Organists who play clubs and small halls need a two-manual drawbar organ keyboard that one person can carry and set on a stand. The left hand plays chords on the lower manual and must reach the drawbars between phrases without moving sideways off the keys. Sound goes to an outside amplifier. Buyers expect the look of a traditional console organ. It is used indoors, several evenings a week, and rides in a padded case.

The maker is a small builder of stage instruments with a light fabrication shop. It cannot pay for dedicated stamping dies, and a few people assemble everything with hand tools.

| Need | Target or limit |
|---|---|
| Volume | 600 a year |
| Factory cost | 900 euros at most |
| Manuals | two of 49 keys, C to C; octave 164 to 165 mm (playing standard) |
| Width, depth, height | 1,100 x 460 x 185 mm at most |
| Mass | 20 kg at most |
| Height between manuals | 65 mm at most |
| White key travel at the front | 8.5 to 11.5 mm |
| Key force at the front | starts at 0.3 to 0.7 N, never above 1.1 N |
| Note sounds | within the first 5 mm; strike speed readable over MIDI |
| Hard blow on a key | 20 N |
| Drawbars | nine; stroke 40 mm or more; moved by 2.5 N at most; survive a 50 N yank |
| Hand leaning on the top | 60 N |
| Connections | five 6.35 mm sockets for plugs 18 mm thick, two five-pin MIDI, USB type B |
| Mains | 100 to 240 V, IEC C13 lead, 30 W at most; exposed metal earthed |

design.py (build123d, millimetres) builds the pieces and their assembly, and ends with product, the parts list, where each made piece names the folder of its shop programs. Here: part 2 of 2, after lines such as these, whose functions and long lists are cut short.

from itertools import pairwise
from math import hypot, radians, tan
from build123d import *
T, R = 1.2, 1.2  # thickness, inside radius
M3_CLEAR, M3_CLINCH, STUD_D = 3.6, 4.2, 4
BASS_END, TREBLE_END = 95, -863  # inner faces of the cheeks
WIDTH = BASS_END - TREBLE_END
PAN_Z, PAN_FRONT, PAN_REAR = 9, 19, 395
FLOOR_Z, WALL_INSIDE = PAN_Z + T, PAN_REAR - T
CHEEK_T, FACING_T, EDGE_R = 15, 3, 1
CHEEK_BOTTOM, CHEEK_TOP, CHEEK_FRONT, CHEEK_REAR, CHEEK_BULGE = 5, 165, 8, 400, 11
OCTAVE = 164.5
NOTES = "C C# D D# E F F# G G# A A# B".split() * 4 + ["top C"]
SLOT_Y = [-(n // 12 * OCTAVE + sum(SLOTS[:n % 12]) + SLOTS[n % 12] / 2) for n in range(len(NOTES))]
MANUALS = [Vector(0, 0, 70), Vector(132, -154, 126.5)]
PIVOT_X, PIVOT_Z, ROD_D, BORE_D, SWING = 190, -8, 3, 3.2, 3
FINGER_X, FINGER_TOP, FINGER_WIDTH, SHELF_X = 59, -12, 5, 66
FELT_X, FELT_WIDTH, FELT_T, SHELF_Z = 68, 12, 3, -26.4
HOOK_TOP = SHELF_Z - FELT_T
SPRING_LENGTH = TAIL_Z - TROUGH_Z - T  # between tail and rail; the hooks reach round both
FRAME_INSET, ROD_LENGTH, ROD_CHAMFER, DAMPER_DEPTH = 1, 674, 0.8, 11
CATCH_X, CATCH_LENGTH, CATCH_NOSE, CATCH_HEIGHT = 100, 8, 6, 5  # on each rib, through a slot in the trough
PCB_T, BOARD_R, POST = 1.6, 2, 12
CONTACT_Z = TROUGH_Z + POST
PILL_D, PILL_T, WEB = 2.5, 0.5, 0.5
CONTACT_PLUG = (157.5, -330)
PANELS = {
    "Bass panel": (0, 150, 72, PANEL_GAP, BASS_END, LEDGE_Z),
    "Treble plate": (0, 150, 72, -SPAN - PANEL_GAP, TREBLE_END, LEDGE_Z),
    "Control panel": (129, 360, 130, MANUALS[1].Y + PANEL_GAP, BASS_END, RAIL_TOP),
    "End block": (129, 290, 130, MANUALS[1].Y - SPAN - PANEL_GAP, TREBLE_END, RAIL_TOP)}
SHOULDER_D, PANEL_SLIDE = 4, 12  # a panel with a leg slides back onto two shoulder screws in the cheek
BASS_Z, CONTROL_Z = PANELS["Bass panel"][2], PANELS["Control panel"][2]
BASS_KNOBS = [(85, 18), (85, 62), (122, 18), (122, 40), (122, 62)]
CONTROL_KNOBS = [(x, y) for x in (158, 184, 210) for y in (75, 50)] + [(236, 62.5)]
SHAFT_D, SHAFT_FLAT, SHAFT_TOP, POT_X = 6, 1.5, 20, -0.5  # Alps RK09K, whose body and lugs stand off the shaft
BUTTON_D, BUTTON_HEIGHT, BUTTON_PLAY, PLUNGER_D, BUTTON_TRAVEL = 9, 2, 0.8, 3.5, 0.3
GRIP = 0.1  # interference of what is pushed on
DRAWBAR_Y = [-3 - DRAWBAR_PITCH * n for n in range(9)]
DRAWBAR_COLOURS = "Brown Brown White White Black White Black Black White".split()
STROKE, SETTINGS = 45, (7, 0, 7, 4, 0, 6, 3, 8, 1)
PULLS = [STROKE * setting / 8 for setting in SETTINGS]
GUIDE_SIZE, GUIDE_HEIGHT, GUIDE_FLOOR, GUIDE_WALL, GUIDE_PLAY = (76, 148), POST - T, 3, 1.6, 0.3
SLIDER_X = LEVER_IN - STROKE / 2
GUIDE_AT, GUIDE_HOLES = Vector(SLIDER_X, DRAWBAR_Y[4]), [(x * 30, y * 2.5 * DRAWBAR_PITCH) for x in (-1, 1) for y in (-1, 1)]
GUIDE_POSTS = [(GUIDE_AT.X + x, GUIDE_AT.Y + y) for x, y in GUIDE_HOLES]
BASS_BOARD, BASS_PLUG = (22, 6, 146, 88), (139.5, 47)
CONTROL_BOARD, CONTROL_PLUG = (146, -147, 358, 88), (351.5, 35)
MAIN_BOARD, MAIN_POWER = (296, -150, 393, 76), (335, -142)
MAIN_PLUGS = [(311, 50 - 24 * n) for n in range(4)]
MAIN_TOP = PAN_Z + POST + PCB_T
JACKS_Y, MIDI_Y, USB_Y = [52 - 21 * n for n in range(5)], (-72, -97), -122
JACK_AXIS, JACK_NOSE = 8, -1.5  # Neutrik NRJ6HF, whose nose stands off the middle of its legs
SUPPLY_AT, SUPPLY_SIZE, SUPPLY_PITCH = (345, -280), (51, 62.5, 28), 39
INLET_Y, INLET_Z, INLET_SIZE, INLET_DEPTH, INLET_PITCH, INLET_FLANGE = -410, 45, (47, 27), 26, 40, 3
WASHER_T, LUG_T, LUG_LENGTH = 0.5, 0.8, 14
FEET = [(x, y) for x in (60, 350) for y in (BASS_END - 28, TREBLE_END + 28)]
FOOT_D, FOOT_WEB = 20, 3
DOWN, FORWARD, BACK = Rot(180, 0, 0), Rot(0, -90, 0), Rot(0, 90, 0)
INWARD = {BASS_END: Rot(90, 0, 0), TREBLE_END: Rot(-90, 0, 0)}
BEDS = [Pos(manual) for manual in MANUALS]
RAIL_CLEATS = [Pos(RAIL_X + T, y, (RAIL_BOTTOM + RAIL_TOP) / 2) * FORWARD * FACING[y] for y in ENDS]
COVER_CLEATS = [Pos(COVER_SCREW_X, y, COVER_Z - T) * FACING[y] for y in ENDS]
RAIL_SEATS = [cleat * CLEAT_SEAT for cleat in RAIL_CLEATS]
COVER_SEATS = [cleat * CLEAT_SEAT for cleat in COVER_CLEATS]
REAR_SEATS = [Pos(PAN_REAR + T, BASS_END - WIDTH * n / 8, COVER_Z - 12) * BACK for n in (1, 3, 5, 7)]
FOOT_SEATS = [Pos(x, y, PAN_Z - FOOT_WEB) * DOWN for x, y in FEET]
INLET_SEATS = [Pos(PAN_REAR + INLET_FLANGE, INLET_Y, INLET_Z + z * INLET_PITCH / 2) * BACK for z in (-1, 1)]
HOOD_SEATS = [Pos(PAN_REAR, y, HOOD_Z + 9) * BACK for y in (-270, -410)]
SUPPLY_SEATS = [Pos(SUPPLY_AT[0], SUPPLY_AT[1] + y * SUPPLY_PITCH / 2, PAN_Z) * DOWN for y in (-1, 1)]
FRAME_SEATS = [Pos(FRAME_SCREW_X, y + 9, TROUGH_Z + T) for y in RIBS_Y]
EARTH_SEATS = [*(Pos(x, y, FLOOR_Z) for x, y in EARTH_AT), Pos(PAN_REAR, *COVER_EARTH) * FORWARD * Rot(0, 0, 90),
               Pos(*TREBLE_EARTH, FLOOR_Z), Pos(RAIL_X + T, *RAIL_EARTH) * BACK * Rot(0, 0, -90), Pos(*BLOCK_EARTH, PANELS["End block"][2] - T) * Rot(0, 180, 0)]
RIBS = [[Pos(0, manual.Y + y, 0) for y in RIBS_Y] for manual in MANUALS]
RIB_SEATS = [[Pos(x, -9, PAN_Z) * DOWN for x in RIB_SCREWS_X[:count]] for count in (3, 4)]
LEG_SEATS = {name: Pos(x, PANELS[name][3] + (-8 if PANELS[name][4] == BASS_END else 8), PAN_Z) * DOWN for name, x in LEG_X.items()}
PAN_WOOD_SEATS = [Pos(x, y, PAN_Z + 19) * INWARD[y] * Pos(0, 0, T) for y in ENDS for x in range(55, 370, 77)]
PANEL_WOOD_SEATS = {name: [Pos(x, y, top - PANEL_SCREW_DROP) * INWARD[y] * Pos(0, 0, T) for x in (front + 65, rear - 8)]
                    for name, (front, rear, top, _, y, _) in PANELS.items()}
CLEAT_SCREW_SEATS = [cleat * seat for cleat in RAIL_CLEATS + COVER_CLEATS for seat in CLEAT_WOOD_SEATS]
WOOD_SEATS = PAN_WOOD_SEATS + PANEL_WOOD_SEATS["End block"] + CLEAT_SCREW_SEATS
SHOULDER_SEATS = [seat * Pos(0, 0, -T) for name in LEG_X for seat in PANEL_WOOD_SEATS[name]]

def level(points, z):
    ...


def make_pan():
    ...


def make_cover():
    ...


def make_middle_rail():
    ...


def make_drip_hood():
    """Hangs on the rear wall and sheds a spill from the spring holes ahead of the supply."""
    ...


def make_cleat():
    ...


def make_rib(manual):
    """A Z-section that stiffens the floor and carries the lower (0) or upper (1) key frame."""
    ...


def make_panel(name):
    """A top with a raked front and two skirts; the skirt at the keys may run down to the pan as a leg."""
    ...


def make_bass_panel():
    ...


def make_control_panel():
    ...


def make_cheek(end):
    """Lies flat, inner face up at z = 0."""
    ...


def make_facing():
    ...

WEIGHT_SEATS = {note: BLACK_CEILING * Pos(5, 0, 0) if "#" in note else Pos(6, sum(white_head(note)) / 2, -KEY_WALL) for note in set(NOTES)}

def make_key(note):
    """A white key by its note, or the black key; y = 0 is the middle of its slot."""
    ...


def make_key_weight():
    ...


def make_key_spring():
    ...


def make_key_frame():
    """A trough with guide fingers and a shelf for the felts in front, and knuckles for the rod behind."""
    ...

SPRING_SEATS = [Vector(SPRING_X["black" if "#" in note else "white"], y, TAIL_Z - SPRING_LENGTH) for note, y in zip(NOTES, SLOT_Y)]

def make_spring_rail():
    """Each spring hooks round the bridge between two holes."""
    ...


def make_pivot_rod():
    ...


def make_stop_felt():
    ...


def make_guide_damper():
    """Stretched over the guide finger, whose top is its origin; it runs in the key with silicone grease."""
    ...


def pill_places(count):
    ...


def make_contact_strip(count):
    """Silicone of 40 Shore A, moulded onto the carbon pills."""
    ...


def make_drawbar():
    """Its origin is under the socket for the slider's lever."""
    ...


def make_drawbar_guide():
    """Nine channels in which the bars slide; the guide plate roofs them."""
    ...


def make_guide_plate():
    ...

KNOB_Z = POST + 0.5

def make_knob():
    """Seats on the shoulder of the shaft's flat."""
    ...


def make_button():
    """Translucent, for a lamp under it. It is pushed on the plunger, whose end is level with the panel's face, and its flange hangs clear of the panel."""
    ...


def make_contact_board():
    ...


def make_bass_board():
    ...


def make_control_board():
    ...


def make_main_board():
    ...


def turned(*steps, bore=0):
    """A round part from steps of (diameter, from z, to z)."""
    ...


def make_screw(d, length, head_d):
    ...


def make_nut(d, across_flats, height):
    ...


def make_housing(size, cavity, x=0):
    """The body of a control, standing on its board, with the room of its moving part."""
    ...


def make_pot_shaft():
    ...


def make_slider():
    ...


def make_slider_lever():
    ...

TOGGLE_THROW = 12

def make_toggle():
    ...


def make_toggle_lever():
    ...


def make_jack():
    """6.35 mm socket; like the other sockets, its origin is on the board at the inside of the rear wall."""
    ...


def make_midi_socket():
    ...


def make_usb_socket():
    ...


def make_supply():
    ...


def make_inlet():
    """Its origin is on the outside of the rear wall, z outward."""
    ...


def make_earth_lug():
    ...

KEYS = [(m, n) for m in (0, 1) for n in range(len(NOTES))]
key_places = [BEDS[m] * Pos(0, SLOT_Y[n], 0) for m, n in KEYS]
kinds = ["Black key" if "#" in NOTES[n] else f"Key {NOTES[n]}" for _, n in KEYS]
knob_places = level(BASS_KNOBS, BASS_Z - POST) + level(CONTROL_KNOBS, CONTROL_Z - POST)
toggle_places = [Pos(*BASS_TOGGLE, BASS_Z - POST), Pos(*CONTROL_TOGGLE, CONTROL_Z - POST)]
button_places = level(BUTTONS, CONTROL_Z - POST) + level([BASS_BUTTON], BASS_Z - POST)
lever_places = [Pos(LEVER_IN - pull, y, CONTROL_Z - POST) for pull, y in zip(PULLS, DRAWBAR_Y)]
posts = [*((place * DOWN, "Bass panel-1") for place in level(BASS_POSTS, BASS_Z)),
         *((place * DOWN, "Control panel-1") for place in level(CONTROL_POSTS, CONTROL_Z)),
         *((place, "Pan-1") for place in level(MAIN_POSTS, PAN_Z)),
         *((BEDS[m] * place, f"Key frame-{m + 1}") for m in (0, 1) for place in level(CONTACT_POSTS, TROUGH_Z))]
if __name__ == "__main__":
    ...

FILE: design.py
    guide_posts = [(place, "Control panel-1") for place in level(GUIDE_POSTS, CONTROL_Z - T)]
    sheet_screws = [*((rib * seat, f"{name} rib-{n}") for m, name in enumerate(("Lower", "Upper")) for n, rib in enumerate(RIBS[m], 1) for seat in RIB_SEATS[m]),
                    *((seat, f"{name}-1") for name, seat in LEG_SEATS.items()),
                    *((bed * seat, f"{name} rib-{n}") for bed, name in zip(BEDS, ("Lower", "Upper")) for n, seat in enumerate(FRAME_SEATS, 1)),
                    *((seat, f"Cleat-{n}") for n, seat in enumerate(RAIL_SEATS + COVER_SEATS, 1)),
                    *((seat, "Pan-1") for seat in REAR_SEATS), *((seat, "Drip hood-1") for seat in HOOD_SEATS)]
    nuts = [*((seat * Pos(0, 0, -2 * T) * DOWN, host) for seat, host in sheet_screws),
            *((seat * Pos(0, 0, -INLET_FLANGE - T) * DOWN, "Pan-1") for seat in INLET_SEATS), *((place, "Pan-1") for place in level(FEET, FLOOR_Z))]
    screws = [*((seat, f"keybed on {host[:5]}" if "rib" in host and seat.position.Z > PAN_Z else host) for seat, host in sheet_screws),
              *((post * Pos(0, 0, POST + PCB_T), f"posts of {host}") for post, host in posts), *((post * Pos(0, 0, POST + T), "guide") for post, _ in guide_posts),
              *((seat, job) for job, seats in (("feet", FOOT_SEATS), ("inlet", INLET_SEATS), ("supply", SUPPLY_SEATS)) for seat in seats)]
    posts += guide_posts
    # Each earth stud has a toothed washer on masked, bare steel, then its lugs and a nut; the inlet's lug has a stud to itself
    lugs = [EARTH_SEATS[stud] * Pos(0, 0, WASHER_T + n * LUG_T) * Rot(0, 0, turn)
            for stud, n, turn in ((0, 0, 0), (1, 0, 0), (1, 1, -90), (2, 0, 0), (3, 0, 0), (3, 1, 180), (4, 0, 0), (5, 0, 0))]
    strips = [(bed * Pos(0, -OCTAVE * n, CONTACT_Z + PCB_T), 12 + n // 3) for bed in BEDS for n in range(4)]
    pills = [(n, strip_place * place) for n, (strip_place, count) in enumerate(strips) for place in pill_places(count)]
    drawbar, knob = make_drawbar(), make_knob()

    def copies(part, places):
        return [place * part for place in places]

    def keys(note):
        kind = kinds[NOTES.index(note)]
        return copies(make_key(note), [place for place, k in zip(key_places, kinds) if k == kind])

    def drawbars(colour):
        return copies(drawbar, [place * Pos(0, 0, POST + GUIDE_FLOOR) for place, c in zip(lever_places, DRAWBAR_COLOURS) if c == colour])

    def in_beds(*places):
        return [bed * place for bed in BEDS for place in places]

    assembly = Compound(children=[
        make_pan(),  # Pan-1
        make_cover(),  # Cover-1
        make_middle_rail(),  # Middle rail-1
        make_bass_panel(),  # Bass panel-1
        make_panel("Treble plate"),  # Treble plate-1
        make_control_panel(),  # Control panel-1
        make_panel("End block"),  # End block-1
        Pos(0, BASS_END, 0) * INWARD[BASS_END] * make_cheek(BASS_END),  # Bass cheek-1
        Pos(0, TREBLE_END, 0) * INWARD[TREBLE_END] * make_cheek(TREBLE_END),  # Treble cheek-1
        *copies(make_facing(), [Pos(0, y, 0) * INWARD[BASS_END] for y in (BASS_END + CHEEK_T + FACING_T, TREBLE_END - CHEEK_T)]),  # Facing
        *copies(make_cleat(), RAIL_CLEATS + COVER_CLEATS),  # Cleat
        *copies(make_rib(0), RIBS[0]),  # Lower rib
        *copies(make_rib(1), RIBS[1]),  # Upper rib
        make_drip_hood(),  # Drip hood-1
        *copies(make_key_frame(), BEDS),  # Key frame
        *copies(make_spring_rail(), BEDS),  # Spring rail
        *copies(make_pivot_rod(), in_beds(Pos(PIVOT_X, 0, PIVOT_Z))),  # Pivot rod
        *copies(turned((9, -0.15, 0.15), bore=ROD_D - GRIP), in_beds(*(Pos(PIVOT_X, y, PIVOT_Z) * Rot(90, 0, 0) for y in (SLOT_Y[0] + 4.7, SLOT_Y[-1] - 4.7)))),  # Rod clip
        *copies(make_stop_felt(), in_beds(Pos(FELT_X, 0, SHELF_Z + T), Pos(FELT_X, 0, HOOK_TOP))),  # Stop felt
        *copies(make_guide_damper(), [place * Pos(FINGER_X + T / 2, 0, FINGER_TOP) for place in key_places]),  # Guide damper
        *keys("C"),  # Key C
        *keys("D"),  # Key D
        *keys("E"),  # Key E
        *keys("F"),  # Key F
        *keys("G"),  # Key G
        *keys("A"),  # Key A
        *keys("B"),  # Key B
        *keys("top C"),  # Key top C
        *keys("C#"),  # Black key
        *copies(make_key_weight(), [place * WEIGHT_SEATS[NOTES[n]] for place, (_, n) in zip(key_places, KEYS)]),  # Key weight

        *copies(make_key_spring(), in_beds(*map(Pos, SPRING_SEATS))),  # Key spring
        *copies(make_contact_board(), in_beds(Pos(0, 0, CONTACT_Z))),  # Contact board
        *copies(make_contact_strip(12), [place for place, count in strips if count == 12]),  # Contact strip
        *copies(make_contact_strip(13), [place for place, count in strips if count == 13]),  # Top contact strip
        *copies(turned((PILL_D, 0, PILL_T)), [place for _, place in pills]),  # Carbon pill
        *drawbars("Brown"),  # Brown drawbar
        *drawbars("White"),  # White drawbar
        *drawbars("Black"),  # Black drawbar
        Pos(GUIDE_AT + (0, 0, CONTROL_Z)) * make_drawbar_guide(),  # Drawbar guide-1
        Pos(GUIDE_AT + (0, 0, CONTROL_Z + GUIDE_HEIGHT)) * make_guide_plate(),  # Guide plate-1
        *copies(make_slider(), [Pos(SLIDER_X, y, CONTROL_Z - POST) for y in DRAWBAR_Y]),  # Slider
        *copies(make_slider_lever(), lever_places),  # Slider lever
        *copies(knob, level(BASS_KNOBS, BASS_Z - POST + KNOB_Z)),  # Black knob
        *copies(knob, level(CONTROL_KNOBS, CONTROL_Z - POST + KNOB_Z)),  # Silver knob
        *copies(make_housing((12, 9.8, 6.8), turned((8.1, 2, 4.1), (SHAFT_D + 0.1, 4, 7)), POT_X), knob_places),  # Potentiometer
        *copies(make_pot_shaft(), knob_places),  # Potentiometer shaft
        *copies(make_button(), [place * Pos(0, 0, POST) for place in button_places]),  # Button
        *copies(make_housing((6, 6, 3.6), turned((4.6, 2 - BUTTON_TRAVEL, 3), (PLUNGER_D + 0.1, 3, 4))), button_places),  # Tactile switch
        *copies(turned((4.5, 2, 3), (PLUNGER_D, 3, POST)), button_places),  # Tactile plunger
        *copies(make_toggle(), toggle_places),  # Toggle switch
        *copies(make_toggle_lever(), [place * Pos(0, 0, POST) for place in toggle_places]),  # Toggle lever
        Pos(0, 0, BASS_Z - POST - PCB_T) * make_bass_board(),  # Bass board-1
        Pos(0, 0, CONTROL_Z - POST - PCB_T) * make_control_board(),  # Control board-1
        Pos(0, 0, MAIN_TOP - PCB_T) * make_main_board(),  # Main board-1
        *copies(make_jack(), [Pos(WALL_INSIDE, y, MAIN_TOP) for y in JACKS_Y]),  # Jack socket
        *copies(make_nut(11, 15, 3), [Pos(PAN_REAR, y + JACK_NOSE, MAIN_TOP + JACK_AXIS) * BACK for y in JACKS_Y]),  # Jack nut
        *copies(make_midi_socket(), [Pos(WALL_INSIDE, y, MAIN_TOP) for y in MIDI_Y]),  # MIDI socket
        Pos(WALL_INSIDE, USB_Y, MAIN_TOP) * make_usb_socket(),  # USB socket-1
        Pos(*SUPPLY_AT, FLOOR_Z) * make_supply(),  # Power supply-1
        Pos(PAN_REAR, INLET_Y, INLET_Z) * BACK * make_inlet(),  # Mains inlet-1
        *copies(turned((STUD_D, 0, 12)), [seat * Pos(0, 0, -T) for seat in EARTH_SEATS]),  # Earth stud
        *copies(turned((8, 0, WASHER_T), bore=4.3), EARTH_SEATS),  # Toothed washer
        *copies(make_earth_lug(), lugs),  # Earth lug
        *copies(make_nut(STUD_D, 7, 3.2), [lugs[n] * Pos(0, 0, LUG_T) for n in (0, 2, 3, 5, 6, 7)]),  # Earth nut
        *copies(turned((FOOT_D, 0, PAN_Z), bore=M3_CLEAR) - turned((8, 0, PAN_Z - FOOT_WEB)), level(FEET, 0)),  # Foot
        *copies(make_screw(2.9, 13, 5.5), WOOD_SEATS),  # Cheek screw
        *copies(turned((2.9, -11, 0), (SHOULDER_D, 0, T + 0.4), (7, T + 0.4, 3.6)), SHOULDER_SEATS),  # Shoulder screw
        *copies(make_screw(3, 6, 5.6), [seat for seat, _ in screws]),  # Screw
        *copies(turned((M3_CLINCH, -0.9, 0), (6.3, 0, 1.5), bore=3), [place for place, _ in nuts]),  # Clinch nut
        *copies(turned((M3_CLINCH, 0, POST), bore=3), [place for place, _ in posts]),  # Board post
    ])

    UP, UNDER, FRONT, REAR, BASS, TREBLE = [0, 0, 1], [0, 0, -1], [-1, 0, 0], [1, 0, 0], [0, 1, 0], [0, -1, 0]
    pressed = {"Clinch nut": nuts, "Board post": posts}

    def ids(name, last, first=1):
        return [f"{name}-{n}" for n in range(first, last + 1)]

    def numbered(names):
        return [f"{name}-{names[:n + 1].count(name)}" for n, name in enumerate(names)]

    def put(names, way=UP, travel=40):
        return {"put": names, "from": way, "travel": travel}

    def fit(name, places, hosts, sign=1, travel=15):
        """Steps that bring those copies along their axes which belong to the hosts."""
        steps = {}
        for n, (place, host) in enumerate(places, 1):
            if host in hosts:
                steps.setdefault(tuple(round(v * sign) for v in place.z_axis.direction), []).append(f"{name}-{n}")
        return [put(names, list(way), travel) for way, names in steps.items()]

    def clinched(host, *steps):
        """A sheet with its nuts and posts, and whatever is then built on it."""
        inserts = fit("Clinch nut", nuts, [host]) + fit("Board post", posts, [host], -1)
        return {"group": host, "steps": [{"put": [host]}, *inserts, *steps]}

    def drive(*hosts):
        return fit("Screw", screws, hosts, travel=40)

    def into_cheeks(seats, travel=40):
        return fit("Cheek screw", [(seat, seat.position) for seat in WOOD_SEATS], [seat.position for seat in seats], travel=travel)

    def slid_back(names, slide, lift=160):
        return {"put": names, "path": [[-slide, 0, 0], [0, 0, lift]]}

    def earthed(stud, way, *lug_numbers):
        return [put([name], way) for name in (f"Toothed washer-{stud}", *(f"Earth lug-{n}" for n in lug_numbers), f"Earth nut-{stud}")]

    key_ids, bar_ids = numbered(kinds), numbered([f"{colour} drawbar" for colour in DRAWBAR_COLOURS])
    key_joints = [f"{('lower', 'upper')[m]} {NOTES[n].removeprefix('top ')}{n // 12 + 2}" for m, n in KEYS]
    strip_ids = numbered(["Contact strip" if count == 12 else "Top contact strip" for _, count in strips])
    pill_ids = {name: [f"Carbon pill-{n}" for n, (k, _) in enumerate(pills, 1) if strip_ids[k] == name] for name in strip_ids}
    KNOBS, LOWER_KNOBS, COUNT = len(knob_places), len(BASS_KNOBS), len(NOTES)
    knob_ids = ids("Black knob", LOWER_KNOBS) + ids("Silver knob", len(CONTROL_KNOBS))
    button_ids, switch_ids = (ids(name, len(button_places)) for name in ("Button", "Tactile switch"))
    soldered = {"Bass board-1": [*ids("Potentiometer", LOWER_KNOBS), "Toggle switch-1", switch_ids[-1]],
                "Control board-1": [*ids("Potentiometer", KNOBS, LOWER_KNOBS + 1), "Toggle switch-2", *switch_ids[:-1], *ids("Slider", 9)],
                "Main board-1": [*ids("Jack socket", 5), *ids("MIDI socket", 2), "USB socket-1"]}
    moving = {"Potentiometer": "Potentiometer shaft", "Toggle switch": "Toggle lever", "Tactile switch": "Tactile plunger", "Slider": "Slider lever"}

    def populated(board, *steps):
        units = [[part, *(f"{moving[name]}-{n}" for name, n in [part.rsplit("-", 1)] if name in moving)] for part in soldered[board]]
        return {"group": board, "steps": [{"put": [board]}, *map(put, units), *steps]}

    def keybed(m):
        frame, first, last = f"Key frame-{m + 1}", m * COUNT + 1, (m + 1) * COUNT
        own, own_strips = key_ids[first - 1:last], strip_ids[4 * m:4 * m + 4]
        return [
            *({"group": name, "steps": [{"put": [name]}, put(pill_ids[name], UNDER, 10)]} for name in own_strips),
            {"group": f"contacts {m}", "steps": [{"put": [f"Contact board-{m + 1}"]}, *(put([f"@{name}"]) for name in own_strips)]},
            *({"group": key, "steps": [{"put": [key]}, put([f"Key weight-{n}"], UNDER)]} for n, key in enumerate(own, first)),
            clinched(frame, put([f"Spring rail-{m + 1}"], REAR), put([f"Stop felt-{2 * m + 1}"]), put([f"Stop felt-{2 * m + 2}"], UNDER),
                     put(ids("Guide damper", last, first)), put([f"@contacts {m}"]), *drive(f"posts of {frame}"),
                     put([f"Pivot rod-{m + 1}"], BASS, ROD_LENGTH + 10), put([f"Rod clip-{2 * m + 1}"], BASS, 10), put([f"Rod clip-{2 * m + 2}"], TREBLE, 10),
                     *(slid_back([f"@{key}" for key in own if key.startswith(colour)], 12, 50) for colour in ("Black", "Key")),
                     put(ids("Key spring", last, first), REAR)),
            slid_back([f"@{frame}"], CATCH_NOSE + 1), *drive(f"keybed on {('Lower', 'Upper')[m]}")]

    def cleats(first):
        return [*map(clinched, ids("Cleat", first + 1, first)), put([f"@Cleat-{first}"], TREBLE), put([f"@Cleat-{first + 1}"], BASS),
                *into_cheeks(CLEAT_SCREW_SEATS[2 * first - 2:2 * first + 2])]

    def made(name, material, finish, folder=None):
        return {name: {"folder": folder or name.lower().replace(" ", "_"), "material": material, "finish": finish}}

    def bought(name, what, finish=None, **more):
        return {name: {"bought": what, **({"finish": finish} if finish else {}), **more}}

    def thread(male, d, pitch, start, end):
        return {"male": male, "d": d, "pitch": pitch, "from": start, "to": end}

    def harness(*points, d=4, finish="grey rubber"):
        """A cable through points that are each (place, direction)."""
        return {"d": d, "finish": finish, "through": [["case", list(point), way] for point, way in points]}

    def play(lower, upper, controls):
        notes = [f"{manual} {note}" for manual, chord in (("lower", lower), ("upper", upper)) for note in chord.split()]
        return [{"move": dict.fromkeys(notes, SWING), "seconds": 0.3}, {"move": controls, "seconds": 1.3}, {"move": dict.fromkeys(notes, 0), "seconds": 0.3}]

    main_plugs = [(x, y, MAIN_TOP + 6) for x, y in MAIN_PLUGS]
    supply, inlet = Vector(*SUPPLY_AT, FLOOR_Z), Vector(PAN_REAR - INLET_DEPTH, INLET_Y, INLET_Z)
    lug_ends = [(lug * Pos(LUG_LENGTH - 2, 0, LUG_T + 1)).position for lug in lugs]
    ribs = ids("Lower rib", 3) + ids("Upper rib", 3)
    BLACK, IVORY = "#161616 paint", "#f6f3ea plastic"
    pieces = [
        *(made(name, "steel DC01", BLACK) for name in ("Pan", "Cover", "Middle rail", *PANELS, "Cleat")),
        *(made(name, "galvanised steel DX51D", "zinc steel") for name in ("Lower rib", "Upper rib", "Guide plate", "Drip hood")),
        *(made(name, "steel DC01", "blackened steel") for name in ("Key frame", "Spring rail")),
        *(made(name, "plywood", BLACK) for name in ("Bass cheek", "Treble cheek")),
        made("Facing", "plywood", "teak"),
        *(made(f"Key {note}", "ABS", IVORY) for note in (*"CDEFGAB", "top C")),
        made("Black key", "ABS", "#0c0c0c plastic"),
        made("Key weight", "mild steel S235", "zinc steel"),
        made("Key spring", "spring steel", "steel"),
        made("Pivot rod", "stainless steel 304", "stainless steel"),
        made("Guide damper", "rubber NBR", "black rubber"),
        made("Stop felt", "felt", "black felt"),
        made("Drawbar guide", "acetal (POM)", "black plastic"),
        *(made(name, "silicone", "grey rubber") for name in ("Contact strip", "Top contact strip")),
        *(made(f"{colour} drawbar", "ABS", finish, "drawbar") for colour, finish in (("Brown", "#3a2014 plastic"), ("White", IVORY), ("Black", "#0c0c0c plastic"))),
        made("Black knob", "ABS", "#242624 plastic", "knob"), made("Silver knob", "ABS", "#c8ccc8 plastic", "knob"),
        made("Button", "PC", "#3c403c translucent plastic"),
        *(made(f"{name} board", "FR4", "green plastic") for name in ("Contact", "Bass", "Control", "Main")),
        *(bought(name, what, finish, material=material, grams=grams) for what, parts in {
            "slide potentiometer 10 kohm linear, 60 mm travel, 1.5 N": [("Slider", "steel", "steel", 5), ("Slider lever", "black plastic", "acetal", 1)],
            "9 mm potentiometer 10 kohm linear, 6 mm flatted shaft 20 long": [("Potentiometer", "green plastic", "PBT", 3), ("Potentiometer shaft", "black plastic", "acetal", 1)],
            "tactile switch 6 x 6 x 12, 1.6 N": [("Tactile switch", "black plastic", "PA6", 0.3), ("Tactile plunger", "black plastic", "PA6", 0.1)],
            "subminiature toggle switch, on-off-on, board mount": [("Toggle switch", "steel", "PBT", 2), ("Toggle lever", "chrome", "brass", 0.5)],
            "conductive carbon rubber pill 2.5 x 0.5, 100 ohm at most": [("Carbon pill", "black rubber", "silicone", 0.003)],
            "push-on fastener for a 3 mm rod": [("Rod clip", "steel", "spring steel", 0.1)],
            "DIN socket, 5 pins, 180 degrees, board mount": [("MIDI socket", "black plastic", "PBT", 6)],
            "USB type B socket, board mount": [("USB socket", "steel", "brass", 4)],
            "IEC C14 mains inlet 250 V with fuse T1A and switch, insulated terminals": [("Mains inlet", "black plastic", "PA6 V0", 30)],
            "toothed lock washer M4, DIN 6798 A": [("Toothed washer", "zinc steel", "spring steel", 0.1)],
            "ring terminal M4": [("Earth lug", "tin", "copper", 0.7)],
            "rubber foot 20 x 9, screw-on": [("Foot", "black rubber", "rubber", 3)]}.items() for name, finish, material, grams in parts),
        bought("Jack socket", "6.35 mm stereo jack socket, board mount", "black plastic", material="PBT", grams=8, threads=[thread(True, 11, 1.25, [0, JACK_NOSE, JACK_AXIS], [7, JACK_NOSE, JACK_AXIS])]),
        bought("Jack nut", "nut for a 6.35 mm jack socket", "black plastic", material="PA6", grams=1, threads=[thread(False, 11, 1.25, [0, 0, 0], [0, 0, 3])]),
        bought("Power supply", "enclosed power supply 100-240 V to 5 V 3 A, 15 W, with terminal cover", "aluminium", material="aluminium", grams=130,
               threads=[thread(False, 3, 0.5, [0, y * SUPPLY_PITCH / 2, 0], [0, y * SUPPLY_PITCH / 2, 6]) for y in (-1, 1)]),
        bought("Shoulder screw", "shouldered wood screw 2.9 x 11 for keyhole slots", "zinc steel", material="steel", grams=1.3, threads=[thread(True, 2.9, -1.1, [0, 0, 0], [0, 0, -11])]),
        bought("Screw", "ISO7045 M3x6", "blackened steel"), bought("Cheek screw", "TAPPING 2.9x13"), bought("Clinch nut", "CLINCH M3"),
        bought("Board post", f"STANDOFF M3x{POST}", BLACK), bought("Earth stud", "STUD M4x12"), bought("Earth nut", "ISO4032 M4")]

    product = {
        "name": "Dual-manual drawbar organ",
        "yearly": 600,
        "pieces": {name: piece for entry in pieces for name, piece in entry.items()},
        "bodies": {
            "case": ["Pan-1"],
            **{joint: [key, f"Key weight-{n}"] for n, (joint, key) in enumerate(zip(key_joints, key_ids), 1)},
            **{f"drawbar {n}": [bar, f"Slider lever-{n}"] for n, bar in enumerate(bar_ids, 1)},
            **{f"knob {n}": [name, f"Potentiometer shaft-{n}"] for n, name in enumerate(knob_ids, 1)},
            **{f"button {n}": [name, f"Tactile plunger-{n}"] for n, name in enumerate(button_ids, 1)},
            **{f"toggle {n}": [f"Toggle lever-{n}"] for n in (1, 2)}},
        "joins": [
            ["Facing-1", "Bass cheek-1", "glue"], ["Facing-2", "Treble cheek-1", "glue"],
            *([f"{name}-{n}", host, "press"] for name, places in pressed.items() for n, (_, host) in enumerate(places, 1)),
            *([f"Earth stud-{n}", host, "press"] for n, host in enumerate(("Pan-1", "Pan-1", "Cover-1", "Pan-1", "Middle rail-1", "End block-1"), 1)),
            *([f"Spring rail-{m}", f"Key frame-{m}", "weld"] for m in (1, 2)),
            *([f"Stop felt-{n + 1}", f"Key frame-{n // 2 + 1}", "glue"] for n in range(4)),
            *([f"Rod clip-{n + 1}", f"Pivot rod-{n // 2 + 1}", "press"] for n in range(4)),
            *([name, f"Contact board-{n // 4 + 1}", "press"] for n, name in enumerate(strip_ids)),
            *([pill, name, "overmould"] for name in strip_ids for pill in pill_ids[name]),
            *([f"Guide damper-{n}", f"Key frame-{m + 1}", "press"] for n, (m, _) in enumerate(KEYS, 1)),
            *([f"Key weight-{n}", key, "glue"] for n, key in enumerate(key_ids, 1)),
            *([name, f"Tactile plunger-{n}", "press"] for n, name in enumerate(button_ids, 1)),
            *([name, f"Potentiometer shaft-{n}", "press"] for n, name in enumerate(knob_ids, 1)),
            *([part, board, "solder"] for board, parts in soldered.items() for part in parts)],
        "joints": [
            *({"name": joint, "type": "hinge", "on": "case", "moves": joint, "at": place.position + (PIVOT_X, 0, PIVOT_Z), "axis": TREBLE, "range": [0, SWING]}
              for joint, place in zip(key_joints, key_places)),
            *({"name": f"drawbar {n}", "type": "slide", "on": "case", "moves": f"drawbar {n}", "at": place.position + (0, 0, 3.5), "axis": FRONT,
               "range": [-pull, STROKE - pull], "holds_by": [f"Slider-{n}", f"Slider lever-{n}"]} for n, (place, pull) in enumerate(zip(lever_places, PULLS), 1)),
            *({"name": f"knob {n}", "type": "hinge", "on": "case", "moves": f"knob {n}", "at": place.position + (0, 0, 4), "axis": UNDER,
               "range": [-150, 150], "holds_by": [f"Potentiometer-{n}", f"Potentiometer shaft-{n}"]} for n, place in enumerate(knob_places, 1)),
            *({"name": f"button {n}", "type": "slide", "on": "case", "moves": f"button {n}", "at": place.position + (0, 0, 3), "axis": UNDER,
               "range": [0, BUTTON_TRAVEL], "holds_by": [f"Tactile switch-{n}", f"Tactile plunger-{n}"]} for n, place in enumerate(button_places, 1)),
            *({"name": f"toggle {n}", "type": "hinge", "on": "case", "moves": f"toggle {n}", "at": place.position + (0, 0, POST), "axis": BASS,
               "range": [-TOGGLE_THROW, TOGGLE_THROW], "holds_by": [f"Toggle switch-{n}", f"Toggle lever-{n}"]} for n, place in enumerate(toggle_places, 1))],
        "stops": [
            *({"joint": joint, "at": at, "between": [key, f"Stop felt-{2 * m + felt}"]}
              for joint, key, (m, _) in zip(key_joints, key_ids, KEYS) for at, felt in ((SWING, 1), (0, 2))),
            *({"joint": f"drawbar {n}", "at": at, "between": [bar, "Guide plate-1"]} for n, (bar, pull) in enumerate(zip(bar_ids, PULLS), 1) for at in (-pull, STROKE - pull))],
        "springs": [{"copy": f"Key spring-{k}", "from": ["case", MANUALS[m] + SPRING_SEATS[n]], "to": [joint, MANUALS[m] + SPRING_SEATS[n] + (0, 0, SPRING_LENGTH)]}
                    for k, (joint, (m, n)) in enumerate(zip(key_joints, KEYS), 1)],
        "cables": [
            harness(((BASS_PLUG[0] + 6, BASS_PLUG[1], BASS_Z - POST + 2.5), REAR), ((250, 50, 58), REAR), (main_plugs[0], UNDER)),
            harness(((CONTROL_PLUG[0] + 6, CONTROL_PLUG[1], CONTROL_Z - POST + 2.5), REAR), ((375, 30, 100), UNDER), ((335, 22, 70), FRONT), (main_plugs[1], UNDER)),
            *(harness((manual + (CONTACT_PLUG[0] + 6, CONTACT_PLUG[1], CONTACT_Z + PCB_T + 2.5), REAR), (manual + (179, -300, -28), BASS), (manual + (179, -60, -30), BASS),
                      (manual + (179, 3, -32), BASS), way_round, (plug, UNDER))
              for manual, way_round, plug in zip(MANUALS, (((235, 14, 48), REAR), ((308, -80, 75), BASS)), main_plugs[2:])),
            *(harness((supply + (x, SUPPLY_SIZE[1] / 2, 20), BASS), ((366 + pin, -190, 48), BASS), ((MAIN_POWER[0] + pin, MAIN_POWER[1], MAIN_TOP + 9), UNDER), d=1.8, finish=colour)
              for x, pin, colour in ((-16, -2, "red rubber"), (-8, 2, "black rubber"))),
            # Live and neutral are double-insulated
            *(harness((inlet + (0, y, 0), FRONT), (supply + (x, -SUPPLY_SIZE[1] / 2, 20), BASS), d=3.2, finish=colour) for x, y, colour in ((0, 16, "brown rubber"), (8, 20, "blue rubber"))),
            *(harness(*points, d=2.2, finish="green rubber") for points in (
                ((inlet + (0, -12, 0), FRONT), (lug_ends[0], UNDER)), ((lug_ends[1], UP), (supply + (18, -SUPPLY_SIZE[1] / 2, 20), BASS)),
                ((lug_ends[2], UP), ((345, -464, 40), REAR), ((378, -464, 72), UP), ((376, -400, 100), BASS), ((372, -340, 125), UP), (lug_ends[3], REAR)),
                ((lug_ends[5], UP), (lug_ends[6], FRONT)), ((lug_ends[7], UNDER), (lug_ends[4], UNDER))))],

        "order": [
            *clinched("Pan-1")["steps"], put([*ids("Earth stud", 2), "Earth stud-4", *ids("Foot", 4)], UNDER), *drive("feet"),
            *({"group": cheek, "steps": [{"put": [cheek]}, put([f"Facing-{n}"], way)]} for n, cheek, way in ((1, "Bass cheek-1", BASS), (2, "Treble cheek-1", TREBLE))),
            put(["@Bass cheek-1"], BASS), put(["@Treble cheek-1"], TREBLE), *into_cheeks(PAN_WOOD_SEATS),
            *fit("Shoulder screw", [(seat, "cheeks") for seat in SHOULDER_SEATS], ["cheeks"], travel=40),
            *earthed(1, UP, 1), *earthed(2, UP, 2, 3), put(["Power supply-1"], UP, 160), *drive("supply"),
            put(["Mains inlet-1"], REAR), *drive("inlet"),
            clinched("Drip hood-1"), slid_back(["@Drip hood-1"], 12), *drive("Drip hood-1"),
            populated("Main board-1"), slid_back(["@Main board-1"], 12), *drive("posts of Pan-1"), put(ids("Jack nut", 5), REAR),
            *map(clinched, ribs), put([f"@{rib}" for rib in ribs], UP, 160), *drive(*ribs),
            populated("Bass board-1", put(button_ids[-1:])), clinched("Bass panel-1", put(["@Bass board-1"], UNDER, 70), *drive("posts of Bass panel-1")),
            clinched("Treble plate-1"), slid_back(["@Bass panel-1", "@Treble plate-1"], PANEL_SLIDE), *drive("Bass panel-1", "Treble plate-1"),
            {"group": "rail", "steps": [{"put": ["Middle rail-1"]}, put(["Earth stud-5"], FRONT), *earthed(5, REAR, 7)]},
            *keybed(0), *cleats(1), put(["@rail"], UP, 100), *drive("Cleat-1", "Cleat-2"),
            populated("Control board-1", put(button_ids[:-1])),
            clinched("Control panel-1", put(["@Control board-1"], UNDER, 130), *drive("posts of Control panel-1"),
                     put(["Drawbar guide-1"]), put(bar_ids + knob_ids[LOWER_KNOBS:]), put(["Guide plate-1"]), *drive("guide")),
            slid_back(["@Control panel-1"], PANEL_SLIDE), *drive("Control panel-1"),             {"group": "end block", "steps": [{"put": ["End block-1"]}, put(["Earth stud-6"], UP), *earthed(6, UNDER, 8)]},
            put(["@end block"], UP, 160), *into_cheeks(PANEL_WOOD_SEATS["End block"], 50), *earthed(4, UP, 5, 6),
            *cleats(3), *keybed(1), put(knob_ids[:LOWER_KNOBS]),
            {"group": "cover", "steps": [{"put": ["Cover-1"]}, put(["Earth stud-3"], REAR), *earthed(3, FRONT, 4)]},
            put(["@cover"]), *drive("Cleat-3", "Cleat-4", "Pan-1")],
        "show": [{"light": True, "move": {"button 3": BUTTON_TRAVEL, "toggle 2": TOGGLE_THROW}, "seconds": 0.3},
                 *play("C3 G3 C4", "E4 G4 C5", {"button 3": 0, "drawbar 2": STROKE, "drawbar 5": 28}),
                 *play("F3 C4 D#4", "D#4 A4 D5", {"drawbar 8": -STROKE, "drawbar 9": 34, "knob 6": 120}),
                 *play("G3 D4 F4", "F4 A#4 D5 G5", {"drawbar 3": -28, "drawbar 7": 22, "knob 1": -120})],
        "carries": [{"on": ["Cover-1"], "newtons": 60}],
        "spec": {"size": [WIDTH + 2 * (CHEEK_T + FACING_T), 415, CHEEK_TOP], "grams": 18000, "volts": 230, "watts": 15,
                 "work": [{"drive": "lower C4", "by": "finger", "out": "lower C4", "travel": SWING}],
                 "loads": [{"joint": "lower C4", "newtons": 20}, {"joint": "upper F#4", "newtons": 20}]},
    }
